**Kick-off: spot welding robot, 100 kg at 2.2 m**

Car makers are tendering for new body lines. They need a floor-mounted, six-axis, hollow-arm robot that carries a C-type servo spot welding gun. Robots will stand close together, and hoses outside a forearm snag on bodies and burn. We plan 1,500 a year, each with its gun.

**The arm**
- Payload 100 kg, gun included; reach 2.2 m from waist axis to wrist centre.
- Axis speeds from foot to flange: 135, 110, 140, 200, 200 and 300 degrees/s.
- Travel each way: waist 140 degrees, wrist bend 110, forearm roll and tool 180.
- Return to a spot within 0.2 mm.
- At most 1,100 kg complete with gun and floor fixing, so that the line's tackle can lift it.
- The foot, with its connectors but no plugs, stands within a 1,000 mm square.

**The gun**
- 3.8 kN held, 6 kN peak; opening 150 mm; 250 mm/s.
- Welds flanges 80 mm deep.
- Caps stay in line within 0.5 mm at 3.8 kN.
- 10 kA for 0.3 s a spot, at 7% duty.

**Surroundings and safety**
- Spatter, dust and leaking water: IP54.
- ISO 10218-1: mechanical stops on the three main axes must hold a runaway at full speed and load.

**Given**
- Concrete floor; 400 V three-phase; weld inverter at 500 V, 1 kHz; cooling water, 14 l/min at 4 bar.
- Tool flange ISO 9409-1-125-6-M10; 16 mm caps to ISO 5821.
- The control cabinet is another team's job.

We are machine builders. We can't grind gear teeth, and we have no furnace for ageing metal.

**Design reasoning**

I start with the reach. The shoulder stands 200 mm ahead of the waist axis, the lower arm is 950 long, and the forearm runs 1,040 with its axis 170 above the elbow. Stretched, that gives 200 + 950 + √(1,040² + 170²) = 2,204 mm to the wrist centre. The flange is 225 further on.

**What the joints must hold**

On the flange face, 100 kg asks 981 × 1.265 = 1,241 N m of the elbow. With the gun's overhang and the forearm's own weight I estimate 2,090. A 5 kW servo of 15.9 N m through a 171:1 cycloidal reducer holds 15.9 × 171 × 0.85 = 2,310 N m. The 220 left is only 30 kg at 0.75 m, so wrist body, hand and gear covers are aluminium A356.

The shoulder is harder. With everything level I estimate 5,100 N m, and the same motor through 219:1 holds 2,960. A counterweight that gives 2,100 N m at 600 mm from the axis weighs 357 kg, which takes a 925 kg robot past the 1,100 kg limit. A nitrogen spring does the same work: 28 kN on a crank pin 75 mm from the axis is 2,100 N m. That leaves about 3,000, just over what the motor holds.

The waist carries no weight in torque, only inertia. Its motor drives a hollow reducer through a gear pair, 153:1 in all, for 1,950 N m held and 4,900 peak. With about 1,200 kg m² stretched out, the peak brings it to speed in roughly 0.6 s. The static tilting moment is near 6,000 N m, and the reducer's bearing allows 8,820. The shoulder's peak and the spring, 8,800 + 2,100, pass that, so its short-time rating must be checked. All six reducers are bought with their main bearings, so no joint needs a separate slewing ring.

Roll and bend need about 390 N m each and have 588. The tool axis needs about 70 and has 320. These three share one 2 kW motor type, as the main axes share the 5 kW one. All have brakes and absolute encoders.

The tool's drive has its own pinion and wheel, of 48 and 42 teeth, which gear the tool at 59:1. With the bend's 34 and 56 it would be 111:1, and 300 degrees/s would ask 5,560 rpm. At that speed, 582 rad/s, the 6.4 N m, 5 A motor generates 6.4 / 5 / √3 × 582 = 430 V, more than the 400 V supply can drive. At 59:1 it runs at 2,950 rpm, or 309 rad/s, generates 228 V and still holds 6.4 × 59 × 0.85 = 321 N m.

**Getting the bundle through the wrist**

The gun's bundle is 31 mm thick and must run inside the forearm. I could put all wrist motors behind the elbow and drive forward through nested tubes. Two tubes with 3 mm walls and 3 mm gaps take 24 mm from a 60 mm bore, and a 2.5 mm liner takes 5 more. That leaves 31 mm, and the bundle could not turn. So only the roll motor sits behind. The other two lie across the wrist body, where their 13 kg cost the elbow about 95 N m. Three idlers lead one drive to the bend reducer. Two idlers, a cross shaft and a mitre pair lead the other to the hollow tool reducer. In the forearm, the gun's bundle and the wrist motors' cables then run side by side through a 55 mm lined bore.

The forearm barrel stands still. The roll shaft turns in it, held by the reducer at one end and a 6826 bearing at the other, so the reducer doesn't carry the whole forearm's moment.

Two bundles rise from the base through the waist tube, loop outside the shoulder in padded sleeves, run inside the lower arm and loop again to the elbow. Clamps on both sides of each joint set the free length: 0.83 m for the roll and 0.89 m for bend and tool together. In the forearm each 12×9 water hose becomes three of 8×6, which bear the twist. In the roll and tool tubes, acetal liners with bell mouths keep the bundles off the steel.

The hand bolts to the bend reducer by friction. Eleven M10 at 22 kN on an 88 mm circle hold 11 × 22 × 0.15 × 0.044 = 1.6 kN m, against a peak of 1.03. The twelfth place takes a dowel in a radial slot, so any reducer fits any housing.

**Iron, gears and stops**

At 1,500 a year, patterns and core boxes pay. Pedestal, base, turret, lower arm and elbow housing are sand-cast ductile iron. Machined faces get 3 mm of stock, and related bores are cut in one set-up. The lower arm has 15 mm walls, and 24 up to 440 mm above the shoulder, where openings for cables and spring weaken it. Most flat parts are laser- or plasma-cut, most round ones turned.

We can't grind teeth, so each tooth is thinned by 0.05 module to leave play after hardening. At the waist a pair has 0.25 mm. Divided by the reducer this is 0.25 / 142.5 / 35 × 2,200 = 0.11 mm at the wrist centre. That is why every gear pair stands ahead of its reducer. The tool has the longest train: three pairs up to its wheel of 31.5 mm radius and one at the reducer, with 0.15 mm each. At the caps, 508 mm from the tool axis, they make (3 × 0.15 / 31.5 / 2.5 + 0.15 / 52.5) / 27 × 508 = 0.16 mm, and the bought mitres add theirs. A 56-tooth wheel would save only 0.03.

A runaway should be stopped by metal that yields. At the waist a cast dog bends a steel bar: 67 kN over 55 mm, 3.7 kJ. Shoulder and elbow have crush buffers for 2.0 and 0.95 kJ. All are renewed after use.

**The gun**

A 3.5 N m motor on a 5 mm lead screw gives 2π × 3.5 / 0.005 = 4.4 kN before losses, so 3.8 kN is a fair rating. The fixed shank is the weak member. At 35 mm with an 11 mm bore it sees 6,000 × 120 / 4,170 = 173 MPa at peak, and about 226 inside the bend. At 28 mm that would be about 420, over the 400 at which CuCr1Zr yields. Arm and shank are bent soft and sent out for ageing.

The moving electrode gets its current through a shunt of 100 copper foils, 720 mm². At 7% duty, 10 kA is 2,650 A effective, or 3.7 A/mm². Transformer, actuator, caps and fittings are bought.

**Building and servicing it**

The turret gets its waist reducer, then the base from below. Shoulder drive, lower arm and spring follow, then the elbow unit with its barrel, the wrist body, and the hand built on the bench. The gun is also built and tried on the bench, and comes off whole by six screws. The harnesses go in last. The robot is then lowered onto the pedestal and its levelled floor plate. A thread behind the elbow takes an M20 eye bolt, good for 1,200 kg, which lifts it with the forearm hung down. The encoder cell sits behind a hatch. It must be changed with the 5 V on, or the encoders lose count of their turns. With the cabinet on, that would put a hand near the 400 and 500 V connections. So each robot comes with a 5 V, 2 Ah battery pack on an M23 plug. Cabinet and weld inverter are locked off, the pack takes the place of the cabinet's plug at the encoder socket outside, and only then is the hatch opened. The old cell keeps the count while the plugs are changed, and the pack feeds the six encoders' 0.4 A for over four hours. A label on the hatch gives this order. Pack and label aren't in the model yet. A second cell would do the same, but the board nearly fills the hatch's opening.

**Against the memo**

- Reach: met, 2,204 mm.
- Payload: to be tested. The wrist holds it by my sums, but the elbow has about a tenth in hand on an estimate, and at full level stretch the shoulder is just over its continuous limit, so long holds there go on the brake. The spring must push harder, unless weighed parts ask less.
- Speeds: to be tested. The motors give rated power at 3,000 rpm. The tool asks 2,950, but every other arm axis needs more, from 3,450 at the waist to 4,450 at the bend. The torque left there has to be worked out.
- Travel: met at 160, 125 and 210 degrees, for 140, 110 and 180. Harness life stays open: at full bend the gun's bundle flexes on about 36 mm radius where 47 is usual. The harnesses are wear parts, and their life is to be tested. If it is too short, the bundle must get thinner or the bend less.
- Repeatability: to be tested, above all at the tool, where the gears have most play. With the waist's 0.11 it can reach 0.27 mm, so spots must be approached from one side.
- Mass: met, 925 kg of 1,100. Foot: met, 780 × 883 mm over the sockets, within 1,000. The pull on its four floor anchors isn't worked out yet.
- Gun opening and speed: met, 150 mm and 3,000 rpm × 5 mm = 250 mm/s. Force, 3.8 and 6 kN: to be tested, as 3.8 leaves 14% for losses; if they are higher, the motor must grow.
- Flange depth: met, 90 mm from cap axis to the shank's collar, for 80.
- Cap alignment: I estimate 0.4 mm; to be tested.
- Weld current and cooling: to be tested. About 2.4 of the 4 bar goes in the main hoses.
- IP54: lip seals, gaskets and a sealed cable entry are in place; to be tested.
- Runaway stops: missed. The waist's ½ × 1,200 × 2.36² = 3.3 kJ, plus 1.3 from a motor still driving, pass the bar's 3.7. The other motors alone take 1.5 and 0.5 kJ of the buffers. All must be made stronger, then tested.

My other worry is fatigue. I estimate ±130 MPa in the lower arm when the waist starts and stops, against about 145 allowed. That casting goes on the test rig first, and gets thicker walls if it cracks.

design.py (build123d, millimetres) builds the pieces and their assembly, and ends with product, the parts list, where each made piece names the folder of its shop programs. Its other words: bodies: what moves as one, the first standing still; joins: how the copies of a body hold; joints: a tree, each at 0 in the pose drawn; stops: copies that meet at the end of a range; loops: pins that close a linkage; couples: gears, screws, belts and cables; order: each copy with the way it comes from, and how far; show: about six seconds of the product at work; stands: false if it is held, hung or bolted down; mounted: what a wall, door or bench holds; yearly: how many are made in a year; spec: the ratings, loads, sizes and flows of such a product; drives: what moves each axis; tools: tool points with their payload; harnesses: wires and cables with their ends, holds and runs, cut to length; tolerances: datums, sizes and fits that matter, by piece. Part 1 of 6:

FILE: design.py
"""Six-axis hollow-arm spot welding robot, 100 kg at 2.2 m, with a C-type servo gun."""
from dataclasses import dataclass
from functools import cache
from math import acos, asin, atan2, ceil, cos, degrees, hypot, pi, radians, sin, tan

from build123d import *


X, Y, Z = Vector(1, 0, 0), Vector(0, 1, 0), Vector(0, 0, 1)
ORIGIN = Vector(0, 0, 0)
CUT = Mode.SUBTRACT


# ---------------------------------------------------------------- kinds of size
@dataclass(eq=False)
class Holes:
    """Like holes: their mouths, the way out of the metal, and their size."""
    mouths: list
    out: Vector
    d: float
    depth: float
    kind: str = "drill"  # drill, ream or tap
    through: bool = False
    spot: tuple = None  # diameter and height of a spot face or counterbore above the mouth
    fine: float = None  # pitch of a fine thread

    @property
    def pitch(self):
        return self.fine or PITCH[self.d]

    @property
    def point(self):
        return 140 if self.through or self.kind == "tap" else 118

    @property
    def pilot(self):
        """Diameter and full depth of the drilled hole."""
        if self.kind == "tap":
            return round(self.d - self.pitch + 0.01, 1), self.depth + (0 if self.through else 2 * self.pitch)
        if self.kind == "ream":
            return round(ceil(2 * self.d - 1) / 2 if self.d > 13 else self.d - 0.2, 1), self.depth + (0 if self.through else 1)
        return self.d, self.depth


@dataclass(eq=False)
class Seat:
    """A round machined face or bore: the middle of its floor, and how high above this all metal goes."""
    floor: tuple
    out: Vector
    d: float
    height: float
    lead: float = 0  # height of the mouth, if a part is fitted into it
    island: float = 0  # diameter left standing in the middle


@dataclass(eq=False)
class Flat:
    """An oblong machined face."""
    floor: tuple
    out: Vector
    length: float
    width: float
    height: float


@dataclass(frozen=True)
class Gear:
    module: float
    teeth: int
    width: float

    @property
    def tip(self):
        return self.module * (self.teeth + 2) / 2


@dataclass(frozen=True)
class Motor:
    """A servo motor: flange face at z = 0, shaft along +z, sockets on the +y side."""
    frame: float
    flange: float
    pilot: tuple
    circle: float
    bolt: int
    shaft: tuple
    stator: float
    brake: float
    encoder: float
    socket: float


@dataclass(frozen=True)
class Reducer:
    """A cycloidal reducer: output face at z = 0, input toward +z."""
    carrier: float
    case: tuple  # diameter, from, to
    case_bolts: tuple  # count, size, circle, first angle, z under the heads
    carrier_bolts: tuple  # count, size, circle, first angle
    input: tuple  # diameter, z of its end
    tube: float = 0  # outside of the cable tube in a hollow one
    gap: int = 0  # places left empty in the carrier's bolt circle

    @property
    def length(self):
        return self.case[-1][2]

    @property
    def pilot(self):
        return self.case[-1][0]

    @property
    def flange(self):
        """Diameter, from, to."""
        return max(self.case)


@dataclass(eq=False)
class Taper:
    """A self-holding 1:10 electrode taper, ISO 1089: the socket's mouth, the way out of it, its gauge diameter and length."""
    mouth: tuple
    out: Vector
    d: float
    length: float

    @property
    def small(self):
        return self.d - self.length / 10

    @property
    def drilled(self):
        return Holes([self.mouth], self.out, round(self.small, 1), self.length + 6)


@dataclass(frozen=True)
class Hose:
    """A water hose, with the thread, hexagon and length of its push-in fittings."""
    d: float
    bore: float
    thread: int
    flats: float
    length: float


def facing(origin, along):
    side = Y if abs(along.X) > 0.5 else X
    return Plane(origin, x_dir=side - along * side.dot(along), z_dir=along)


def at(origin, along=Z, spin=0):
    return Location(facing(origin, along)) * Rot(0, 0, spin)


def polar(r, angle):
    return r * cos(radians(angle)), r * sin(radians(angle))


def ring(centre, out, count, circle, first=0):
    return [facing(centre, out).from_local_coords(polar(circle / 2, first + 360 * k / count)) for k in range(count)]


def corners(a, b, z):
    return [(i * a, j * b, z) for i in (1, -1) for j in (1, -1)]


def centres(a, b):
    return a.module * (a.teeth + b.teeth) / 2


# ---------------------------------------------------------------- standards and shop sizes
PITCH = {3: 0.5, 4: 0.7, 5: 0.8, 6: 1, 8: 1.25, 10: 1.5, 12: 1.75, 16: 2, 20: 2.5}
CLEAR = {3: 3.4, 4: 4.5, 5: 5.5, 6: 6.6, 8: 9, 10: 11, 12: 13.5, 16: 17.5, 20: 22}  # ISO 273
HEAD = {3: (5.5, 2.5), 4: (7, 3), 5: (8.5, 4), 6: (10, 5), 8: (13, 6), 10: (16, 8), 12: (18, 10), 16: (24, 14), 20: (30, 17)}  # ISO 4762: head, key
BUTTON = {4: (7.6, 2.2, 2.5), 6: (10.5, 3.3, 4)}  # ISO 7380: head, height, key
KEY = {14: (5, 5, 3), 17: (5, 5, 3), 19: (6, 6, 3.5), 24: (8, 7, 4)}  # DIN 6885 by shaft: width, height, depth in the shaft
STOCK, DRAFT = 3, 1.5  # on castings
LEAD = 0.8  # lead-in chamfer
RING_LEAD = 14  # degrees, where the bend reducer's O-ring enters the fork
PLAY, PRESS, WIDE_PRESS, RING_PRESS = 0.04, 0.03, 0.06, 0.015  # on the diameter; a bearing ring is pressed lightly
PILOT_PLAY = 0.05  # a reducer's h7 pilot in its H7 seat
MAIN_HOSE, BRANCH_HOSE = Hose(12, 9, 16, 21, 36), Hose(10, 7.5, 14, 17, 22)
THIN_HOSE, THIN_HOSES = (8, 6), 3  # through the forearm each main hose goes on as three thin ones, which lose no more pressure and bear the twist
CUTTER_R = 10  # corners of milled flats

# ---------------------------------------------------------------- axes
PLATE_T = 25
SHOULDER_X, SHOULDER_Z = 200, 570
ARM_L, ELBOW_RISE, FOREARM_L, HAND_L = 950, 170, 1040, 225
POSE = {"waist": 38, "shoulder": 26, "elbow": 2, "roll": 70, "bend": -58, "twist": -56}
LIMITS = {"waist": (-160, 160), "shoulder": (-65, 120), "elbow": (-90, 77), "roll": (-210, 210), "bend": (-125, 125), "twist": (-210, 210)}
FEET = Pos(0, 0, PLATE_T)
TURRET = FEET * Rot(0, 0, POSE["waist"] - 90)
ARM = TURRET * Pos(SHOULDER_X, 0, SHOULDER_Z) * Rot(0, POSE["shoulder"], 0)
ELBOW = ARM * Pos(0, 0, ARM_L) * Rot(0, POSE["elbow"], 0)
FOREARM = ELBOW * Pos(0, 0, ELBOW_RISE) * Rot(POSE["roll"], 0, 0)
HAND = FOREARM * Pos(FOREARM_L, 0, 0) * Rot(0, POSE["bend"], 0)
FLANGE = HAND * Rot(POSE["twist"], 0, 0)
GUN = FLANGE * Pos(HAND_L, 0, 0) * Rot(0, 0, 90)

# ---------------------------------------------------------------- motors, reducers and gears
MAIN_MOTOR = Motor(130, 12, (110, 5), 145, 8, (24, 55), 120, 45, 30, 23)
WRIST_MOTOR = Motor(100, 10, (95, 3), 115, 8, (19, 45), 100, 38, 27, 17)
GUN_MOTOR = Motor(80, 8, (70, 3), 90, 6, (14, 30), 95, 40, 30, 17)
WAIST_REDUCER = Reducer(230, ((280, 10, 68), (347, 68, 92), (296, 92, 102)), (12, 12, 322, 15, 68), (12, 16, 180, 15), (116, 109), 80)
SHOULDER_REDUCER = Reducer(220, ((253, 6, 102), (295, 102, 124), (253, 124, 131)), (18, 12, 274, 0, 102), (12, 16, 190, 0), (42, 138), gap=1)
ELBOW_REDUCER = Reducer(180, ((220, 6, 62), (258, 62, 84), (220, 84, 118)), (16, 10, 239, 0, 62), (12, 12, 136, 15), (42, 135))
ROLL_REDUCER = Reducer(150, ((170, 7, 40), (222, 40, 64), (170, 64, 84)), (8, 10, 200, 22.5, 40), (8, 10, 106, 0), (94, 94), 65)
BEND_REDUCER = Reducer(120, ((148, 5, 24), (183, 24, 38), (148, 38, 62)), (12, 8, 166, 0, 38), (11, 10, 88, 30), (26, 62), gap=1)
TWIST_REDUCER = Reducer(132, ((176, 4, 49), (136, 49, 61)), (6, 10, 157, 30, 20), (6, 8, 100, 15), (94, 68), 65)
WAIST_GEAR, WAIST_PINION = Gear(2.5, 114, 20), Gear(2.5, 26, 22)
ROLL_GEAR, TWIST_GEAR, TWIST_PINION = Gear(1.5, 100, 14), Gear(1.5, 70, 14), Gear(1.5, 28, 16)
WRIST_PINION, IDLER, WRIST_WHEEL, MITRE = Gear(1.5, 34, 14), Gear(1.5, 69, 14), Gear(1.5, 56, 14), Gear(2, 20, 8)
TOOL_PINION, TOOL_WHEEL = Gear(1.5, 48, 14), Gear(1.5, 42, 14)  # the tool's own, for 59:1 in all; together they have as many teeth as the bend's pair
RATIO = {"waist": 35, "shoulder": 219, "elbow": 171, "roll": 39, "bend": 81, "twist": 27}  # of the reducers alone
GEAR_RECESS, GEAR_GAP = 3, 2  # a centre gear's pilot; from a gear to the face under it
SLEEVE_BOLTS = {80: (6, 6, 100), 65: (6, 5, 81)}  # by cable tube: count, size, circle
SEAL = {80: (100, 10), 65: (80, 8), 60: (80, 8)}  # DIN 3760 by shaft: outside, width
O_CORD, O_GROOVE = 2, (1.6, 2.7)  # the groove's depth and width: 20% squeeze
MOTOR_O_RING, CARRIER_O_RING, GREASE_PORT = 114, 52, 20  # bores
CASE_O_RINGS = {WAIST_REDUCER: (296, 97), SHOULDER_REDUCER: (253, 127.5), ELBOW_REDUCER: (220, 108), ROLL_REDUCER: (170, 70), BEND_REDUCER: (148, 48)}  # pilot and z
SPINDLE_D = 17  # idler pins, cross shaft and the bores of wheels and mitres
B6003, B6005, B6203, B6826, B6911 = (17, 35, 10), (25, 47, 12), (17, 40, 12), (130, 165, 18), (55, 80, 13)


def motor_bolts(motor, face, out, depth=18, through=False):
    return Holes(ring(face, out, 4, motor.circle, 45), out, motor.bolt, depth, "tap", through)


def motor_seat(motor, face, out):
    d, depth = motor.pilot
    return Seat(Vector(face) - out * (depth + 1), out, d, depth + 5, lead=depth + 1)


def motor_port(motor, face, out, d=138, depth=18):
    """The pilot is bored from the gears' side, and the motor's face cut from behind."""
    return [Seat(face - out * 4, out, motor.pilot[0], 38), Seat(face, -out, d, 6), motor_bolts(motor, face, -out, depth)]


def bolt_ring(bolts, centre, out):
    return ring(centre, out, bolts[0], bolts[2], bolts[3])


def carrier_ring(reducer, centre, out):
    count, _, circle, first = reducer.carrier_bolts
    return ring(centre, out, count + reducer.gap, circle, first)[reducer.gap:]


def grease_ports(mouths, out, depth, through=True):
    """For taper plugs DIN 906 M12 x 1.5, which seal in the thread."""
    return Holes(mouths, out, 12, depth, "tap", through, fine=1.5)


def dowel_holes(mouths, out, dowel):
    return Holes(mouths, out, dowel[0], dowel[1] / 2 + 0.5, "ream")


def earth_taps(mouths, out, depth=14, through=False):
    return Holes(mouths, out, EARTH_STUD[0], depth, "tap", through)


EARTH_STUD = (8, 12)  # thread, and its length in the casting
LARGE_DOWEL, SMALL_DOWEL = (12, 28), (10, 20)
DOWEL_SLOT = (LARGE_DOWEL[0] + 2, LARGE_DOWEL[1] / 2 + 0.5)  # length and depth, for the second dowel under a foot

# ---------------------------------------------------------------- overtravel stops: they take a runaway at full speed and load by yielding, and are renewed after it
# Shoulder and elbow have a crush buffer on each side of a cast lug, about 2 degrees past the limits; the waist has a bar that bends.
SHOULDER_BUFFER, ELBOW_BUFFER, BUFFER_STUD = (36, 46, 29, 70), (32, 32, 19, 50), (8, 12)  # diameter, length, stroke, kN: 2.0 and 0.95 kJ


def buffer_feet(centre, r, y, arc, size):
    """The two faces of a lug, whose buffers' tips span this arc about y. Their x points away from the axis."""
    return [at(centre, Y, angle) * at((r, side * size[1], y), -Y * side) for angle, side in zip(arc, (1, -1))]


def buffer_taps(feet):
    return [Holes([foot.position], Plane(foot).z_dir, BUFFER_STUD[0], BUFFER_STUD[1] + 2, "tap") for foot in feet]


def lug_corners(feet, inward, *outward):
    points = [(foot * Pos(x, 0, 0)).position for foot, reach, side in zip(feet, outward, (1, -1)) for x in (reach, -inward)[::side]]
    return [(p.X, p.Z) for p in points]


# ---------------------------------------------------------------- cable clamps: the bundles run along x, the foot is z = 0
CLAMP_L, CLAMP_W, CLAMP_H = 36, 96, 25
CLAMP_Y = (-25, 25)  # of the motor bundle and the process bundle
JACKET_D, CUFF_L = 41, 48  # the padded sleeves round the loops at shoulder and elbow end in taped cuffs, this far from the clamps' middles
CLAMP_BORES = {"Arm": (21, 28.5), "Forearm": (16, 30.5)}  # 0.4 to 0.8 under the bundles
ENTRY_BORES, ENTRY_T, ENTRY_W, ENTRY_SCREWS = (26.5, 29), 20, 128, [(-55, 13), (55, 13)]  # the split frame that grips and seals the bundles in the base
CLAMP_SCREWS, NUT_PLATE_T = (-10, 10), 10


def clamp_taps(place, depth=14, through=False):
    return Holes([(place * Pos(x, 0, 0)).position for x in CLAMP_SCREWS], Plane(place).z_dir, 6, depth, "tap", through)


# ---------------------------------------------------------------- floor plate, pedestal and base
PLATE_W = 780
ANCHORS, JACKS, JACK_NUT, JACK_TRAVEL = corners(275, 345, 0), corners(355, 345, 0), 10, 5  # the jack screws bear on the floor and level the plate
PEDESTAL_W, PEDESTAL_H, PEDESTAL_CORNER, PEDESTAL_POCKET, PEDESTAL_FOOT, PEDESTAL_DECK = 600, 130, 205, 304, 32, 30
PEDESTAL_SIDE = [(300, -STOCK), (298, 48, 50), (256, 102, 150), (208, PEDESTAL_H + STOCK)]
PEDESTAL_ROOM = [(272, -STOCK), (270, 40, 30), (222, PEDESTAL_H - PEDESTAL_DECK, 30)]
PEDESTAL_MOUTH, PEDESTAL_RELIEF = 300, (280, 6)
PEDESTAL_BOLTS = Holes(corners(195, 272, PEDESTAL_FOOT) + corners(272, 195, PEDESTAL_FOOT), Z, 22, PEDESTAL_FOOT, through=True, spot=(40, 3))
PEDESTAL_TOOLING = Holes(corners(236, 236, PEDESTAL_FOOT + 1), Z, 10, PEDESTAL_FOOT + 1 + STOCK, through=True)
BASE_FOOT_Z, BASE_R, BASE_WALL, BASE_TOP = 158, 186, 14, 283
DECK_Z, WAIST_Z = 190, 220  # underside of the base's deck; the reducer's face on it
BASE_LOBE, BASE_EDGE, BASE_BOLT_AT = 27, 194, (138, 178)
BASE_BOLTS = Holes(corners(*BASE_BOLT_AT, BASE_FOOT_Z) + corners(*BASE_BOLT_AT[::-1], BASE_FOOT_Z), Z, 22, BASE_FOOT_Z - PEDESTAL_H, through=True, spot=(34, 6))
BASE_TOOLING = Holes(corners(161, 161, BASE_FOOT_Z + 1), Z, 8, BASE_FOOT_Z - PEDESTAL_H + 1 + STOCK, through=True)
BASE_DRAINS = Holes(ring((0, 0, WAIST_Z + 1), Z, 4, 296, 45), Z, 8, WAIST_Z - DECK_Z + 3, through=True)
FLOOR_DOWELS, BASE_DOWELS = [(286, 165, 0), (-286, -165, 0)], [(x, 0, PEDESTAL_H) for x in (182, -182)]
PEDESTAL_CUTS = [
    Flat((0, 0, 0), -Z, PEDESTAL_W + 10, PEDESTAL_W + 10, 5), Flat((0, 0, PEDESTAL_H), Z, 440, 440, 5), PEDESTAL_BOLTS, PEDESTAL_TOOLING,
    Holes([(x, y, PEDESTAL_H) for x, y, _ in BASE_BOLTS.mouths], Z, 20, PEDESTAL_DECK, "tap", True),
    dowel_holes(FLOOR_DOWELS[:1], -Z, LARGE_DOWEL), dowel_holes(BASE_DOWELS, Z, LARGE_DOWEL)]
BOX_W, BOX_NECK, BOX_TOP, BOX_START, BOX_END, BOX_WALL = 300, 196, 240, 200, 460, 15  # the connector box behind the base
WET_X, WET_Y, WET_WALL = 86, 392, 10  # a drained bay in its corner walls the water unions off from all that is live
GASKET_T, GASKET_SET = 1, 0.8  # free and squeezed
PANEL_T, PANEL_Z, UNION_D = 4, 185, 22
WELD_SHELL, WELD_FLANGE, WELD_HOLES = 50.8, (57.2, 3.2), corners(44.45 / 2, 44.45 / 2, 0)  # MIL-DTL-5015 shell 32, box mount MS3102
SOCKET_PLAY = 0.5
PANEL_FACE = BOX_END + GASKET_SET + PANEL_T
POWER_AT, POWER_HOLES = Vector(-78, PANEL_FACE, PANEL_Z + 16), corners(51.5, 16, 0)  # size 16B heavy-duty housing
PANEL_SCREWS = Holes([(x, BOX_END, PANEL_Z + z) for x in (-130, 0, 130) for z in (-47, 47)], Y, 6, 12, "tap")
BASE_EARTH = earth_taps([(108, BOX_START + BOX_WALL, 205)], Y, BOX_WALL, True)
EARTH_BLOCK, EARTH_BLOCK_SIZE, EARTH_PITCH = at((-100, BOX_START + BOX_WALL, PANEL_Z), Y), (14, 70, 18), 6.5  # one clamp for each motor's earth core
EARTH_BLOCK_TAPS = Holes([EARTH_BLOCK.position + Z * z for z in (-30, 30)], Y, 5, BOX_WALL, "tap", True)
PANEL_SOCKETS = {"signal": (-48, -23, 23), "weld": (12, 0, WELD_SHELL), "gun": (58, 24, 17), "gun encoder": (60, -2, 12),
                 "gun signal": (60, -27, 12), "supply": (110, 19, UNION_D), "return": (110, -19, UNION_D)}  # x, z from the middle, hole
GROMMETS = Holes([(x, WET_Y, PANEL_Z + z) for x, z, d in PANEL_SOCKETS.values() if d == UNION_D], Y, 18, WET_WALL, through=True)
WET_DRAIN = Holes([(110, WET_Y + 30, PEDESTAL_H)], -Z, 10, BOX_WALL, through=True)
HATCH, HATCH_SIZE, HATCH_MOUTH, HATCH_T = at((-BOX_W / 2, 340, PANEL_Z), -X), (144, 104), (114, 74), 2  # in the box's side, over the encoder board
HATCH_HOLES = corners(65, 45, 0)
HATCH_SCREWS = Holes([(HATCH * Pos(p)).position for p in HATCH_HOLES], -X, 5, 9, "tap")
BOARD_SIZE, BOARD_T, BOARD_HOLES, STANDOFF_L = (104, 64), 1.6, corners(47, 27, 0), 8
CELL_AT = (-46, -12)
ENCODER_NETS = {axis: ["+5V", "GND", f"D{axis}+", f"D{axis}-", "VBAT", "GND"] for axis in range(1, 8)}
BOARD_PINS = {"J1": ["+5V_IN", "GND", *(f"D{axis}{side}" for axis in range(1, 7) for side in "+-"), "CELL_SENSE", "+5V_IN", "GND", "SCREEN"],
              "J2": [net for axis in (1, 2, 3) for net in ENCODER_NETS[axis]] + ["SCREEN"] * 4, "J3": [net for axis in (4, 5, 6) for net in ENCODER_NETS[axis]] + ["SCREEN"] * 6}
WAIST_CARRIER_BOLTS = Holes(carrier_ring(WAIST_REDUCER, (0, 0, DECK_Z), -Z), -Z, CLEAR[16], WAIST_Z - DECK_Z + 7, through=True, spot=(28, 3))
BASE_CLAMP = at((0, BOX_START + BOX_WALL + ENTRY_T / 2, PEDESTAL_H + BOX_WALL + 1), Z, -90)
ENTRY_Z = BASE_CLAMP.position.Z + CLAMP_H
ENTRY_TAPS = Holes([(x, BOX_START + BOX_WALL, ENTRY_Z + side * (CLAMP_H - z)) for side in (-1, 1) for x, z in ENTRY_SCREWS], Y, 5, BOX_WALL, "tap", True)
WAIST_PORT = Vector(-100, 0, 0)  # old grease leaves by the carrier's underside and a way in the deck
WAIST_DRAIN = grease_ports([(-BASE_R - 0.5, 0, (DECK_Z + WAIST_Z) / 2)], -X, 12, False)
DRAIN_WAYS = [Holes(WAIST_DRAIN.mouths, -X, 10, BASE_R + WAIST_PORT.X + 3), Holes([WAIST_PORT + Z * WAIST_Z], Z, 8, (WAIST_Z - DECK_Z) / 2)]
# The stop bar points at the waist from a slot on the box. The turret's dog meets it 9 degrees past either limit and bends it with 67 kN over 55 mm: 3.7 kJ
STOP_BAR_W, STOP_BAR_Y, STOP_BAR_Z, STOP_SEAT_W, STOP_SEAT_Y = 45, (190, 450), (245, 280), 116, (330, 450)
STOP_BAR_TAPS = Holes([(0, y, STOP_BAR_Z[0]) for y in (380, 430)], Z, 8, 13, "tap")
STOP_BAR_HOLES = Holes([(x, y, STOP_BAR_Z[1]) for x, y, _ in STOP_BAR_TAPS.mouths], Z, CLEAR[8], STOP_BAR_Z[1] - STOP_BAR_Z[0], through=True)
STOP_SLOT = Flat((0, sum(STOP_SEAT_Y) / 2, STOP_BAR_Z[0]), Z, STOP_BAR_W + 0.4, STOP_SEAT_Y[1] - STOP_SEAT_Y[0] + 2 * CUTTER_R + 4, STOP_BAR_HOLES.depth + 2)
BOLT_ROOM = Seat((0, 0, BASE_TOP - 12), Z, 348, 16)  # bored, where the heads of the waist's case bolts pass
BASE_CUTS = [
    Flat((0, 127, PEDESTAL_H), -Z, 420, 680, 5), WAIST_CARRIER_BOLTS, dowel_holes(BASE_DOWELS[:1], -Z, LARGE_DOWEL),
    Seat((0, 0, BASE_TOP), Z, 2 * BASE_R + 16, 5, island=320), Seat((0, 0, WAIST_Z + 5), Z, 262, 4), Seat((0, 0, WAIST_Z), Z, WAIST_REDUCER.carrier, 8, lead=5),
    BASE_BOLTS, BASE_TOOLING, BASE_DRAINS, BOLT_ROOM, STOP_SLOT, STOP_BAR_TAPS, Flat(HATCH.position, -X, HATCH_SIZE[0] + 30, 140, 5),
    Flat((0, BOX_END, PANEL_Z), Y, BOX_W + 20, 130, 6), PANEL_SCREWS, HATCH_SCREWS, BASE_EARTH, EARTH_BLOCK_TAPS, ENTRY_TAPS, GROMMETS, WET_DRAIN, WAIST_DRAIN, *DRAIN_WAYS]

# ---------------------------------------------------------------- turret and balancer
SKIRT_R, SKIRT_Z, DISC_R, DISC_Z, DISC_TOP = 188, 286, 200, 345, 377
RING_R, RING_Y, WEB_Y = 175, (2, 58), 26
SHOULDER_Y = -90  # the reducer's output face
WAIST_MOTOR_AT = Vector(*polar(centres(WAIST_GEAR, WAIST_PINION), 150), 381)
SHOULDER_MOTOR_AT = Vector(SHOULDER_X, RING_Y[1], SHOULDER_Z)
SPRING_Y, SPRING_ANCHOR, CRANK_R, SPRING_PIN_D, CRANK_PIN_D = -155, (-290, 500), 75, 35, 40
SPRING_D, SPRING_BODY, SPRING_ROD_D, SPRING_EYE, SPRING_STROKE = 100, (50, 212), 45, (64, 44), (-120, 13)
SPRING_NECK = 40
HORN_Y, HORN_CHEEK, HORN_R = (-200, -110), 22, 44
WEB_WINDOW, WAIST_BEAD = (16, 424, 76), 92  # for the motor cables; the bell mouth that they leave the waist by
TURRET_CLAMP = at((-20, -132, DISC_TOP + 2), Z, -68)
TURRET_TIE = at((10, 120, DISC_TOP), Z, 90)
GUARD_T, GUARD_X = 2, 112
GUARD_SCREWS = Holes([(88, RING_Y[1], z) for z in (560, 650)], Y, 6, 12, "tap")
WAIST_CASE_TAPS = Holes(bolt_ring(WAIST_REDUCER.case_bolts, (0, 0, WAIST_Z + 92), -Z), -Z, 12, 24, "tap")
SHOULDER_RING = bolt_ring(SHOULDER_REDUCER.case_bolts, (SHOULDER_X, SHOULDER_Y + 124, SHOULDER_Z), -Y)
SHOULDER_CASE_TAPS = [Holes([p for p in SHOULDER_RING if (p.Z > SHOULDER_Z - 70 or p.X > SHOULDER_X + 50) == through], -Y, 12, 24 + STOCK, "tap", through) for through in (True, False)]
TURRET_GREASE = [grease_ports([(x, y, DISC_TOP) for x, y in ((75, -95), (-35, 100))], Z, 21),  # the waist's inlet and vent; the shoulder's outlet
                 grease_ports([SHOULDER_MOTOR_AT + (95, STOCK, -55)], Y, 14 + STOCK)]
SHOULDER_STOP, SHOULDER_STOP_R, SHOULDER_STOP_Y = (92.5, 144.5), 166, (-62, -26)
SHOULDER_LUG = buffer_feet((SHOULDER_X, 0, SHOULDER_Z), SHOULDER_STOP_R, sum(SHOULDER_STOP_Y) / 2, SHOULDER_STOP, SHOULDER_BUFFER)
LAID_BACK = -77  # the shoulder's angle with its rear buffer crushed
HORN_GAP = Flat((SPRING_ANCHOR[0], SPRING_Y, SPRING_ANCHOR[1] - 38), Z, 130, HORN_Y[1] - HORN_Y[0] - 2 * HORN_CHEEK, 90)
TURRET_EARTH = earth_taps([(82, -160, DISC_TOP)], Z)
BUTTRESS_ROWS = [(366, [(52, 10), (192, 10), (176, 84), (128, 146), (52, 184)]), (425, [(58, 10), (246, 10), (238, 78), (140, 116), (58, 132)]),
                 (492, [(62, 10), (262, 10), (256, 60), (160, 63), (62, 64)])]  # z and corners: it takes the tower's twist into the deck
BUTTRESS_POCKET = [(44, 380, 10), (136, 380, 10), (84, 436, 10), (44, 440, 10)]
HORN_ROOT = [(-20, -196, 4), (-130, -201, 60), (-236, -201, 12), (-240, -106, 30), (-196, -6, 4), (-120, -60, 4)]
ANCHOR_PIN_SCREW = Holes([(SPRING_ANCHOR[0], HORN_Y[0], SPRING_ANCHOR[1] + 26)], -Y, 6, 12, "tap")
TURRET_CUTS = [
    Seat((0, 0, WAIST_Z + 92), -Z, 350, 30), Seat((0, 0, WAIST_Z + 104), -Z, 296, 16, lead=12), WAIST_CASE_TAPS,
    Seat((0, 0, DISC_TOP - 11), -Z, SEAL[80][0], 12, lead=10), Seat((0, 0, DISC_TOP + 5), -Z, 84, 18),
    Flat(WAIST_MOTOR_AT, Z, 156, 156, 5), motor_seat(MAIN_MOTOR, WAIST_MOTOR_AT, Z), Seat(WAIST_MOTOR_AT - Z * 59, Z, 74, 60),
    Seat(WAIST_MOTOR_AT - Z * 65, Z, 34, 8), motor_bolts(MAIN_MOTOR, WAIST_MOTOR_AT, Z), clamp_taps(TURRET_CLAMP),
    Holes([TURRET_TIE.position], Z, 5, 10, "tap"), HORN_GAP,
    Seat((SHOULDER_X, SHOULDER_Y + 124, SHOULDER_Z), -Y, 298, 34), Seat((SHOULDER_X, SHOULDER_Y + 134, SHOULDER_Z), -Y, 253, 14, lead=10), *SHOULDER_CASE_TAPS,
    Seat((SPRING_ANCHOR[0], HORN_Y[0], SPRING_ANCHOR[1]), -Y, 72, 3), Seat((SPRING_ANCHOR[0], HORN_Y[1] + 1, SPRING_ANCHOR[1]), -Y, SPRING_PIN_D, 93, lead=91), ANCHOR_PIN_SCREW,
    Seat(SHOULDER_MOTOR_AT + Y * 4, -Y, MAIN_MOTOR.pilot[0], 20), Flat(SHOULDER_MOTOR_AT, Y, 138, 138, 20), Flat((96, RING_Y[1], 610), Y, 44, 152, 5),
    motor_bolts(MAIN_MOTOR, SHOULDER_MOTOR_AT, Y, 14, True), GUARD_SCREWS, *TURRET_GREASE, *buffer_taps(SHOULDER_LUG), TURRET_EARTH]

# ---------------------------------------------------------------- lower arm
HUB_R, HUB_FACE, HUB_WEB, HUB_POCKET_R, KEEPER_Y, KEEPER_T = 141, -3, -115, 111, -184, 12
CRANK_FLOOR, CRANK_FACE_D = -128, 208  # the web is thickened so that the crank pin's socket carries the spring, and the keeper only steadies it
ELBOW_Y, TOP_FACE, TOP_R, SCOOP_Y = -115, -92, 124, -158  # the elbow reducer's face; the arm's rim; the scoop's floor
ARM_WALL, OPEN_WALL, OPEN_TOP = 15, 24, 440  # the wall is thicker up to where mouth and window leave the section open
ROOM_FLOOR = 92  # it ties the outer wall to the hub
SPRING_WINDOW = (175, 400)  # high enough to leave a blunt edge under the gas spring
ARM_ROWS = [  # z, rear x, front x, inner y, outer y at the rear and at the front
    (-139, -22, 22, -12, -172, -172), (-122, -67, 67, -12, -174, -174), (-72, -119, 119, -12, -180, -181), (0, -138, 138, -12, -193, -197),
    (80, -130, 135, -17, -221, -225), (170, -116, 123, -33, -249, -253), (260, -106, 106, -55, -268, -270), (350, -100, 86, -78, -280, -283),
    (440, -96, 68, -100, -291, -291), (535, -94, 53, -122, -300, -300), (630, -94, 46, -139, -306, -306), (715, -97, 47, -146, -306, -306),
    (790, -104, 58, -142, -298, -298), (850, -113, 82, -124, -288, -278), (900, -120, 110, -107, -279, -250), (950, -122, 121, -100, -270, -216),
    (1010, -110, 108, -100, -258, -192), (1060, -76, 70, -100, -240, -190), (1087, -26, 20, -100, -218, -202)]
SCOOP = [(0, 957, 108), (-8, 1005, 70), (-12, 945, 98), (-14, 872, 70)]  # circles that its outline runs round
ARM_MOUTH = [(-200, 290), (-112, 258), (42, 205, 30), (62, 60), (96, 14), (170, -92), (170, -200), (-200, -200)]  # for the bundles and the spring's rod
HUB_BOLTS_Y = CRANK_FLOOR + 16  # their heads lie flush, under the spring's rod
SHOULDER_CARRIER_BOLTS = Holes(carrier_ring(SHOULDER_REDUCER, (0, HUB_BOLTS_Y, 0), -Y), -Y, CLEAR[16], SHOULDER_Y - HUB_BOLTS_Y, through=True, spot=(26, HUB_BOLTS_Y - CRANK_FLOOR + STOCK))
ELBOW_CARRIER_BOLTS = Holes(carrier_ring(ELBOW_REDUCER, (0, SCOOP_Y + 13, ARM_L), -Y), -Y, CLEAR[12], 30, through=True, spot=(20, 14))
KEEPER_BOLTS = Holes([(x, KEEPER_Y, z) for x, z in (polar(123, a) for a in (-2, 8, 18))], -Y, 10, 22, "tap")
KEEPER = [(30, -30, 25), (134, -32, 10), (138, 10, 60), (129, 51, 10), (56, 51, 15), (32, 146, 6), (-72, 146, 6), (-72, 104, 6), (12, 80, 30)]
CAP_D, CAP_T = 160, 2
CAP_SCREWS = Holes(ring((0, SCOOP_Y, ARM_L), -Y, 3, 80, 90), -Y, 5, 10, "tap")
ARM_GREASE = [grease_ports([(0, HUB_WEB - STOCK, 0)], -Y, 31), grease_ports([(0, SCOOP_Y - STOCK, ARM_L)], -Y, 49)]
LOWER_CLAMP = at((-22, KEEPER_Y - KEEPER_T, 125), -Y, 90)
UPPER_CLAMP = at((-14, -190, 842), -Y, 90)  # on a boss in the scoop's mouth
ARM_BOSSES = Holes([(-82, -306, 782), (36, -306, 796)], -Y, 8, 12, "tap")  # for a dress pack's brackets
SHOULDER_DOGS = [(-52, -29), (211, 232)]
ELBOW_STOP, ELBOW_DOGS, ELBOW_STOP_R = (62, 102), [(-46, -17), (194, 214)], 157
ELBOW_LUG = buffer_feet((0, 0, ARM_L), ELBOW_STOP_R, -107, ELBOW_STOP, ELBOW_BUFFER)
ARM_EARTH = earth_taps([(50, SCOOP_Y - STOCK, 872)], -Y)
EYE_RING = (48, 4)  # the wide inner ring of the rod's bearing, which holds the eye off the milled web
ARM_CUTS = [
    Seat((0, HUB_FACE, 0), Y, 2 * HUB_R + 12, 5, island=230), Seat((0, SHOULDER_Y + 4, 0), Y, 257, 8, island=200), Seat((0, SHOULDER_Y, 0), Y, SHOULDER_REDUCER.carrier, 8, lead=4, island=30),
    Seat((0, TOP_FACE, ARM_L), Y, 2 * TOP_R + 8, 5, island=200), Seat((0, ELBOW_Y + 4, ARM_L), Y, ELBOW_REDUCER.pilot + 4, 24, island=170),
    Seat((0, ELBOW_Y, ARM_L), Y, ELBOW_REDUCER.carrier, 8, lead=4, island=30),
    Flat((118, KEEPER_Y, -5), -Y, 60, 116, 50), Seat((0, CRANK_FLOOR, 0), -Y, CRANK_FACE_D + 6, 5, island=30), SHOULDER_CARRIER_BOLTS, KEEPER_BOLTS,
    Seat((CRANK_R, SHOULDER_Y + 1, 0), -Y, CRANK_PIN_D, SHOULDER_Y + 3 - CRANK_FLOOR, lead=SHOULDER_Y + 1 - CRANK_FLOOR),
    Seat((0, SCOOP_Y, ARM_L), -Y, CAP_D + 6, 5, island=30), ELBOW_CARRIER_BOLTS, CAP_SCREWS,
    clamp_taps(UPPER_CLAMP), ARM_BOSSES, *buffer_taps(ELBOW_LUG), *ARM_GREASE, ARM_EARTH]

# ---------------------------------------------------------------- elbow housing
DRUM_R, DRUM_Y = 136, (-88, 30)
ELBOW_SEAT, ELBOW_FLOOR = ELBOW_Y + ELBOW_REDUCER.flange[2], ELBOW_Y + ELBOW_REDUCER.length + 2  # y of the face under the case's flange, and of its pilot's floor
NOSE_R, NOSE_X, ROLL_X = 110, (195, 268), 332  # ROLL_X: the roll reducer's output face
CHANNEL_Y, CHANNEL_Z = -70, 130  # side and floor of the cable way behind the nose
NECK_ROWS = [(-60, -80, 22, 20, 100, 30), (10, -82, 24, 0, 168, 35), (70, -84, 26, -20, 206, 42), (120, -86, 50, -8, 236, 56),
             (162, -94, 84, 34, 260, 80), (204, -101, 101, 69, 271, 98)]  # x, y from, to, z from, to, corner
ELBOW_MOTOR_AT = Vector(0, DRUM_Y[1], 0)
ROLL_MOTOR_AT = Vector(NOSE_X[0], 0, ELBOW_RISE + centres(ROLL_GEAR, WRIST_PINION))
ELBOW_CASE_TAPS = Holes(bolt_ring(ELBOW_REDUCER.case_bolts, (0, ELBOW_SEAT, 0), -Y), -Y, 10, 20, "tap")
ROLL_CASE_TAPS = Holes(bolt_ring(ROLL_REDUCER.case_bolts, (NOSE_X[1], 0, ELBOW_RISE), X), X, 10, 18, "tap")
BRACKET_Y, BRACKET_T, BRACKET_TOP = -94, 4, 300
BRACKET_SCREWS = Holes([(x, BRACKET_Y, z) for x, z in ((62, 160), (118, 176))], -Y, 8, CHANNEL_Y - BRACKET_Y, "tap", True)
JUNCTION_Y, JUNCTION_T, JUNCTION_X = 112, 3, 125
JUNCTION_SCREWS = Holes([(222, JUNCTION_Y, ELBOW_RISE + z) for z in (-16, 16)], Y, 8, 16, "tap")
JUNCTION_SOCKETS = {"weld": (156, 332, WELD_SHELL), "gun": (208, 352, 17), "gun encoder": (212, 320, 12), "gun signal": (212, 290, 12),
                    "supply": (140, 272, UNION_D), "return": (180, 268, UNION_D)}  # y, z, hole
JUNCTION_SPARES = [(222, 260), (278, 260)]  # holes for a dress pack's ties
JUNCTION_TIE = at((250, JUNCTION_Y + JUNCTION_T, 212), Y)
ELBOW_CLAMP = at((75, BRACKET_Y - BRACKET_T, 268), -Y, 80)
REAR_CLAMP, TAIL_X, TAIL_T = at((-220, -8, ELBOW_RISE - CLAMP_H)), -75, 12  # on a tail plate, so that the roll twists the bundles over 0.83 m
TAIL_TAPS = Holes([(TAIL_X, REAR_CLAMP.position.Y + y, REAR_CLAMP.position.Z - TAIL_T) for y in (-18, 18)], Z, 8, 16, "tap")
ELBOW_EARTH = earth_taps([(x, DRUM_Y[1] + STOCK, 92) for x in (45, -45)], Y)
NAME_PAD = at((0, 0, ELBOW_RISE), X, 150) * at((NOSE_R + 1, 0, 208), X)  # for the rating plate
LAMP_AT, LAMP_THREAD = Vector(-40, -50, BRACKET_TOP), 22
ELBOW_GREASE = [grease_ports([(0, DRUM_Y[1], -78)], Y, 24), grease_ports([(236, 0, ELBOW_RISE - NOSE_R - 4)], -Z, 36),
                grease_ports([ROLL_MOTOR_AT + (41, 0, 57)], Z, 30)]
NECK_POCKET = (146, 90)
LIFTING_EYE = Holes([(190, -93, 96)], -Y, 12, 24, "tap", spot=(38, 4))  # for an eye bolt DIN 580 M12, which lifts the elbow unit alone (100 kg)
HOIST_PAD = at(ORIGIN, Y, 195) * at((178, 0, -25), X)  # over the whole robot's centre of gravity with the arm upright and the forearm hung down
HOIST_EYE = Holes([HOIST_PAD.position], Plane(HOIST_PAD).z_dir, 20, 33, "tap")  # for an eye bolt DIN 580 M20, 1200 kg
ELBOW_TOOLING = Holes([(NOSE_X[1] + STOCK, y, ELBOW_RISE + z) for y, z in ((94, 0), (69, 67))], X, 8, NOSE_X[1] - NOSE_X[0] + 2 * STOCK, through=True)
ELBOW_CUTS = [
    Seat((0, ELBOW_SEAT, 0), -Y, ELBOW_REDUCER.flange[0] + 2, ELBOW_SEAT - DRUM_Y[0] + 2),
    Seat((0, ELBOW_FLOOR, 0), -Y, ELBOW_REDUCER.pilot, ELBOW_FLOOR - ELBOW_SEAT + 4, lead=ELBOW_FLOOR - ELBOW_SEAT), ELBOW_CASE_TAPS,
    Flat((90, BRACKET_Y, 170), -Y, 100, 56, 6), BRACKET_SCREWS, LIFTING_EYE,
    *motor_port(MAIN_MOTOR, ELBOW_MOTOR_AT, -Y, 180, 16), JUNCTION_SCREWS,
    Seat((NOSE_X[1], 0, ELBOW_RISE), X, 2 * NOSE_R + 10, 5), Seat((NOSE_X[1] - 22, 0, ELBOW_RISE), X, ROLL_REDUCER.pilot, 26, lead=22), ROLL_CASE_TAPS,
    Seat((210, 0, ELBOW_RISE), X, SEAL[65][0], 10, lead=8), Seat((NOSE_X[0] - 5, 0, ELBOW_RISE), X, 69, 22),
    Flat(ROLL_MOTOR_AT + Z * 4, -X, 118, 116, 5), motor_seat(WRIST_MOTOR, ROLL_MOTOR_AT, -X), Seat(ROLL_MOTOR_AT + X * 56, -X, 58, 57),
    motor_bolts(WRIST_MOTOR, ROLL_MOTOR_AT, -X, 17), TAIL_TAPS, HOIST_EYE, ELBOW_EARTH, *ELBOW_GREASE, ELBOW_TOOLING]

# ---------------------------------------------------------------- barrel, wrist body and covers
# The barrel stands still. A bearing in its mouth carries the roll shaft, whose slim neck leaves the reducer less than half of the forearm's moment
BARREL_X, BARREL_D, BARREL_BORE, BARREL_RING, BARREL_SEAT = (ROLL_X - ROLL_REDUCER.flange[1], 468), 182, 136, 325, 303  # the ring's front, and the floor of its notches
NOTCH_D = 50
WRIST_X, ROLL_BEARING_X, ROLL_NECK, ROLL_BORE = 490, 448, (84, 346, 2.5), 60  # the neck's diameter, start and fillets
WRIST_WALL, WRIST_FLANGE, WRIST_END = 11, 18, 847
WRIST_ROWS = [(487, -96, 96, -96, 96, 94), (545, -97, 97, -97, 97, 95), (600, -97, 99, -97, 102, 92), (680, -102, 104, -97, 122, 62),
              (760, -132, 107, -97, 132, 36), (WRIST_END + STOCK, -140, 107, -97, 120, 30)]
BEND_Y = 53  # the bend reducer's output face
CHEEK_R, IDLER_RIM, COVER_H, COVER_WALL, COVER_ROOF = 100, 72, 29, 12, 4
BEND_MOTOR_AT, TWIST_MOTOR_AT = (  # a train of three idlers, and one of two
    Vector(FOREARM_L - ((centres(WRIST_PINION, WRIST_WHEEL) + count * centres(IDLER, IDLER)) ** 2 - z ** 2) ** 0.5, y, z) for count, y, z in ((3, 85, 85), (2, -123, -85)))
BEND_FACE, TWIST_FACE = BEND_MOTOR_AT.Y + 30, TWIST_MOTOR_AT.Y - 30  # under the covers
FORK_Y = (-130, BEND_Y + BEND_REDUCER.flange[2])


def idlers(motor, face, count, pinion):
    way = Vector(FOREARM_L - motor.X, 0, -motor.Z).normalized()
    return [Vector(motor.X, face, motor.Z) + way * (centres(pinion, IDLER) + k * centres(IDLER, IDLER)) for k in range(count)]


def cover_rim(motor, train, end_r):
    """The circles that a cover's outline runs round."""
    side = 1 if motor.Z > 0 else -1
    rim = [(motor.X - 47, motor.Z + 40 * side, 16), (motor.X - 47, motor.Z - 40 * side, 16), (train[0].X, train[0].Z, IDLER_RIM),
           (train[-1].X - 65, train[-1].Z - side * 122, -60), (FOREARM_L, 0, end_r), (train[0].X, train[0].Z + side, IDLER_RIM)]
    if end_r <= IDLER_RIM:
        del rim[3]
    return rim[::side]


BEND_IDLERS, TWIST_IDLERS = idlers(BEND_MOTOR_AT, BEND_FACE, 3, WRIST_PINION), idlers(TWIST_MOTOR_AT, TWIST_FACE, 2, TOOL_PINION)
BEND_RIM, TWIST_RIM = cover_rim(BEND_MOTOR_AT, BEND_IDLERS, CHEEK_R), cover_rim(TWIST_MOTOR_AT, TWIST_IDLERS, IDLER_RIM)


def cover_screws(motor, train, end_r, out):
    way = (train[1] - train[0]).normalized()
    across, end = way.cross(Y), Vector(FOREARM_L, train[0].Y, 0)
    flare = {1: (end_r - IDLER_RIM) / (end - train[0]).length, -1: 0}  # the rim's straight side widens toward the wheel
    mouths = [Vector(motor.X - 56, end.Y, motor.Z), *(p + across * s * (IDLER_RIM - 6.5 + flare[s] * (p - train[0]).length) for p in train[:2] for s in flare)]
    return Holes(mouths + [end + way.rotate(Axis.Y, a) * (end_r - 6.5) for a in (-90, 0, 90)], out, 5, 12, "tap")


BEND_COVER_SCREWS = cover_screws(BEND_MOTOR_AT, BEND_IDLERS, CHEEK_R, Y)
TWIST_COVER_SCREWS = cover_screws(TWIST_MOTOR_AT, TWIST_IDLERS, IDLER_RIM, -Y)
COVER_GRIP, COVER_BOSS, PIN_PAD = 25, (26, 9), (14, 22)  # a milled pad over each idler's screw: its diameter, and its height above the joint


def cover_ports(screws):
    """Inlet by the motor's pinion and outlet by the wheel."""
    motor, roof = BEND_MOTOR_AT if screws.out.Y > 0 else TWIST_MOTOR_AT, screws.mouths[0].Y + screws.out.Y * COVER_H
    return grease_ports([Vector(motor.X + 32, roof, motor.Z), Vector(FOREARM_L + 40, roof, 0)], screws.out, COVER_BOSS[1])


WRIST_CIRCLE = 154
WRIST_BOLTS = Holes([Vector(WRIST_X, *polar(WRIST_CIRCLE / 2, side * angle)) for side in (1, -1) for angle in range(40, 141, 20)], -X, CLEAR[8], WRIST_FLANGE, through=True)
WRIST_DOWEL = (8, 20)
WRIST_DOWEL_HOLE = dowel_holes([Vector(WRIST_X, WRIST_CIRCLE / 2 + 2, 0)], -X, WRIST_DOWEL)
SPARS = {1: [(500, 92), (585, 58, 60), (790, 58, 40), (850, 76)],  # by side, the inner faces (x, y) of the spars that carry the tube past the motors' windows
         -1: [(500, 92), (585, 58, 60), (690, 58, 60), (770, 76, 60), (850, 86)]}
SPAR_H = 84
DRIVER_HOLES = Holes([(WRIST_END + STOCK, p.Y, p.Z) for p in WRIST_BOLTS.mouths], X, 14, 12 + STOCK, through=True)
BEND_CASE_BOLTS = Holes(bolt_ring(BEND_REDUCER.case_bolts, (FOREARM_L, BEND_FACE - 9, 0), Y), Y, CLEAR[8], BEND_FACE - 9 - FORK_Y[1] + STOCK, through=True, spot=(14, 9))
TRUNNION_TAPS = Holes(ring((FOREARM_L, TWIST_FACE + 10, 0), -Y, 6, 84), -Y, 5, 13, "tap", True)
GUIDE_SEAT, GUIDE_D, PASSAGE = 68, 82, 60
WRIST_CLAMP, BRIDGE_T = at((605, REAR_CLAMP.position.Y, -CLAMP_H)), 15  # on a bridge between the spars; it parts the roll's twist from the flange's
WRIST_EARTH = earth_taps([(668, 0, -82)], Z, 15, True)

WRIST_CUTS = [
    Seat((WRIST_X, 0, 0), -X, 204, 5), Seat((WRIST_X + 5, 0, 0), -X, 142, 8, lead=5), WRIST_BOLTS,
    Flat((868, BEND_FACE, 20), Y, 566, 258, 5), Holes(BEND_IDLERS, Y, SPINDLE_D, 14, "ream"),
    Seat((FOREARM_L, FORK_Y[1], 0), -Y, BEND_REDUCER.flange[0] + 13, 6), Seat((FOREARM_L, FORK_Y[1] - 4, 0), Y, BEND_REDUCER.pilot, 32), BEND_CASE_BOLTS, BEND_COVER_SCREWS,
    *motor_port(WRIST_MOTOR, BEND_MOTOR_AT, Y),
    Flat((920, TWIST_FACE, -35), -Y, 410, 230, 5), Holes(TWIST_IDLERS, -Y, SPINDLE_D, 14, "ream"),
    Seat((FOREARM_L, TWIST_FACE + 10, 0), -Y, 101, 12), Seat((FOREARM_L, FORK_Y[0] + 1, 0), -Y, 68, 16, lead=14), TRUNNION_TAPS, TWIST_COVER_SCREWS,
    *motor_port(WRIST_MOTOR, TWIST_MOTOR_AT, -Y),
    Seat((WRIST_END, 0, 0), X, 92, 5), Seat((WRIST_END - 14, 0, 0), X, GUIDE_SEAT, 15, lead=14), DRIVER_HOLES,
    clamp_taps(WRIST_CLAMP, BRIDGE_T, True), WRIST_DOWEL_HOLE, WRIST_EARTH]

# ---------------------------------------------------------------- bend housing and flange
HAND_R, HAND_X, TWIST_X, TWIST_PLATE_T = 88, (106, 150), 205, 6  # TWIST_X: the twist reducer's output face
SHAFT_Y, SHAFT_BOSS_R, PINION_ROOM = -centres(TWIST_GEAR, TWIST_PINION), 34, 54
MITRE_FRONT, MITRE_BACK = 15, 35  # from the apex
GEARBOX_Y, GEARBOX_R, GEARBOX_RIM, HAND_CHEEK, HAND_CHEEK_R = (-124, -40), 42, 48, (37, 56), 68
TRUNNION_Y, TRUNNION_SEAL = -100.5, 60  # the inner face of the trunnion's bearing; the track of the seal outside it
HAND_BORES = [([(0, 76), (30, 78), (31.5, 118), (64, 116, 4), (65, 186), (0, 190)], ORIGIN, X),  # as cored, with the cores' prints
              ([(0, -161), (37.5, -159), (37, TRUNNION_Y - 3.5), (30.5, TRUNNION_Y - STOCK), (29.5, GEARBOX_Y[1] - 9, 4), (0, GEARBOX_Y[1] - 8)], ORIGIN, Y),
              ([(0, 0), (22, 0), (22, 184), (0, 186)], (0, SHAFT_Y, 0), X)]
TWIST_CASE_TAPS = Holes(bolt_ring(TWIST_REDUCER.case_bolts, (HAND_X[1], 0, 0), X), X, 10, 23, "tap")
BEND_CARRIER_TAPS = Holes(carrier_ring(BEND_REDUCER, (0, BEND_Y, 0), Y), Y, 10, BEND_Y - HAND_CHEEK[0], "tap", True)
BEND_DOWEL = (10, 28)  # it clocks the hand from the gap in the carrier's bolt circle; the pilot centres it, and the bolts' grip carries the torque
BEND_DOWEL_CIRCLE, BEND_DOWEL_ANGLE = BEND_REDUCER.carrier_bolts[2] + 4, BEND_REDUCER.carrier_bolts[3]
BEND_DOWEL_HOLE = Holes(ring(ORIGIN, Z, 1, BEND_DOWEL_CIRCLE, BEND_DOWEL_ANGLE), -Z, BEND_DOWEL[0], BEND_REDUCER.length, "ream", True)
BEND_DOWEL_SLOT = (BEND_DOWEL[0] + 2, BEND_DOWEL[0] + PLAY)  # length and width, through the cheek
HAND_GREASE = [grease_ports([(0, HAND_CHEEK[0], 0)], -Y, BEND_Y - HAND_CHEEK[0]),  # the bend reducer's outlet; both ports of the mitres, and of the twist reducer
               *(grease_ports([Y * SHAFT_Y + out * GEARBOX_R], out, 15) for out in (-X, -Z)),
               *(grease_ports([X * 131 + out * HAND_R], out, 25) for out in (Y.rotate(Axis.X, angle) for angle in (60, 300)))]
HAND_EARTH = Holes([(82, HAND_CHEEK[1] + 8, 0)], Y, 6, HAND_CHEEK[1] + 8 - HAND_CHEEK[0], "tap", True)
HAND_CUTS = [
    Flat((HAND_X[1], -10, 0), X, 210, 186, 5), Seat((HAND_X[1] - 8, 0, 0), X, 136, 10, lead=8), TWIST_CASE_TAPS,
    Seat((110, 0, 0), X, SEAL[65][0], 10, lead=8), Seat((HAND_X[0] - 2, 0, 0), X, 69, 8),
    Seat((100, SHAFT_Y, 0), X, PINION_ROOM, 52, lead=50), Seat((MITRE_BACK, SHAFT_Y, 0), X, B6005[1] - RING_PRESS, 67, lead=65),
    Seat((0, HAND_CHEEK[1], 0), Y, BEND_REDUCER.pilot + 6, 24), Seat((0, BEND_Y, 0), Y, BEND_REDUCER.carrier, 5, lead=3), BEND_CARRIER_TAPS,
    Seat((0, GEARBOX_Y[0], 0), -Y, 2 * GEARBOX_RIM + 10, 5), Seat((0, TRUNNION_Y, 0), -Y, B6911[1] - RING_PRESS, TRUNNION_Y - GEARBOX_Y[0] + 2, lead=TRUNNION_Y - GEARBOX_Y[0]),
    Seat((0, TRUNNION_Y + 1, 0), -Y, B6911[1] - 8, 2), *HAND_GREASE, HAND_EARTH]
FLANGE_D, FLANGE_CIRCLE, FLANGE_T = 160, 125, HAND_L - TWIST_X
FLANGE_RECESS, RING_SEAT = (80, 8), 72  # a stepped ring centres the gun's bracket on the recess
FLANGE_BOLTS = Holes(carrier_ring(TWIST_REDUCER, (0, 0, 11), Z), Z, CLEAR[8], 11, through=True, spot=(14, 9))
FLANGE_TAPS = Holes(ring((0, 0, FLANGE_T), Z, 6, FLANGE_CIRCLE, 30), Z, 10, 13, "tap")  # ISO 9409-1-125-6-M10
FLANGE_DOWEL = Holes(ring((0, 0, FLANGE_T), Z, 1, FLANGE_CIRCLE), Z, 10, 10, "ream")

# ---------------------------------------------------------------- gun: x to the right, z up, the flange's face at y = 0
GUN_Y, GUN_STROKE, TIP_Z = -185, 150, -508
OVERTRAVEL = 20  # of the actuator past the touch of new caps: 3 for the fixed side's spring at 6 kN, 14 for cap wear
GUN_BRACKET_W, GUN_BRACKET_H, GUN_BRACKET_T = 170, 200, 20
REAR_PLATE_Y, FRONT_PLATE_Y = (-130, -115), (-252, -240)
GUN_HOOK, GUN_EYE = (-266, 110, 18), Holes([(100, sum(REAR_PLATE_Y) / 2, -10)], X, 8, 16, "tap")  # the gun is lifted by a hole on its left and an eye bolt on its right
REAR_PLATE = [(-222, -198, 8), (-100, -198, 8), (-60, -135, 20), (-35, -82, 15), (35, -82, 15), (58, -110, 8), (86, -110, 8), (86, -38, 8), (100, -24, 8), (100, 4, 8), (86, 18, 8),
              (86, 140, 8), (104, 154, 8), (104, 185, 8), (-215, 185, 8), (-215, 128, 8), (-284, 128, 16), (-284, 90, 16), (-262, 68, 8), (-262, -40, 8), (-222, -60, 8)]
FRONT_PLATE = [(-146, -50, 8), (-108, -50, 8), (-108, -93, 8), (-132, -93, 6), (-132, -196, 6), (-100, -196, 8), (-68, -138, 25), (-20, -138, 25), (42, -20, 8), (42, 90, 8), (-44, 90, 8),
               (-44, 183, 8), (-210, 183, 8), (-210, 92, 8), (-146, 92, 8)]
TRANSFORMER_X, TRANSFORMER_Z = (-148, -44), (-55, 185)
ACTUATOR_W, ACTUATOR_Z, GEAR_CASE_Z, ROD_D, SCREW_LEAD = 84, -27, (264, 305), 36, 5
GUN_MOTOR_AT = Vector(0, -274, GEAR_CASE_Z[0])
TIE_BOLTS = [(x, z) for x in (-135, -57) for z in (-30, 165)] + [(x, z) for x in (-33, 33) for z in (-10, 70)]
POST_AT, POST_D, POST_CAP_D = (-78, -100), 40, 68
FIXED_X, FIXED_D, FIXED_WALL, FIXED_TOP, FIXED_END = -177, 50, 16, 10, -520
FIXED_KNEE, FIXED_ANGLE, FIXED_THROAT, FIXED_BEND_R = -222, 25, 120, 120
SHANK_D, SHANK_WALL = 35, 12
SHANK_LOW, SHANK_SEAT, SHANK_BEND_R = -610, 68, FIXED_THROAT / 2
COLLAR_D, COLLAR_H, COLLAR_LUG = 60, 36, (28, 45)  # round the arm's slit end; the lug's width and reach
ARM_CLAMP_Z, ARM_CLAMP_W, ARM_CLAMP_FRONT, SLEEVE_D = (-195, -100), 86, -225, 55
ARM_CLAMP_BOLTS = [(FIXED_X + x, z) for x in (-35, 35) for z in (-180, -147.5, -115)]
WEB_X = (-133, -102)  # the saddle's web stands between both plates, so that they share the tip force evenly
WEB_BOLTS, WEB_DOWELS = ([(sum(WEB_X) / 2, z) for z in levels] for levels in ((-160, -135), (-183, -112)))
BAR_Z, BAR_W, SHUNT_Y, SHUNT_T = (-85, -55), 22, (-330, -258), 12
BAR_END, SHUNT_L = -364, 400
FIXED_BAR_X, MOVING_BAR_X = -137, 46
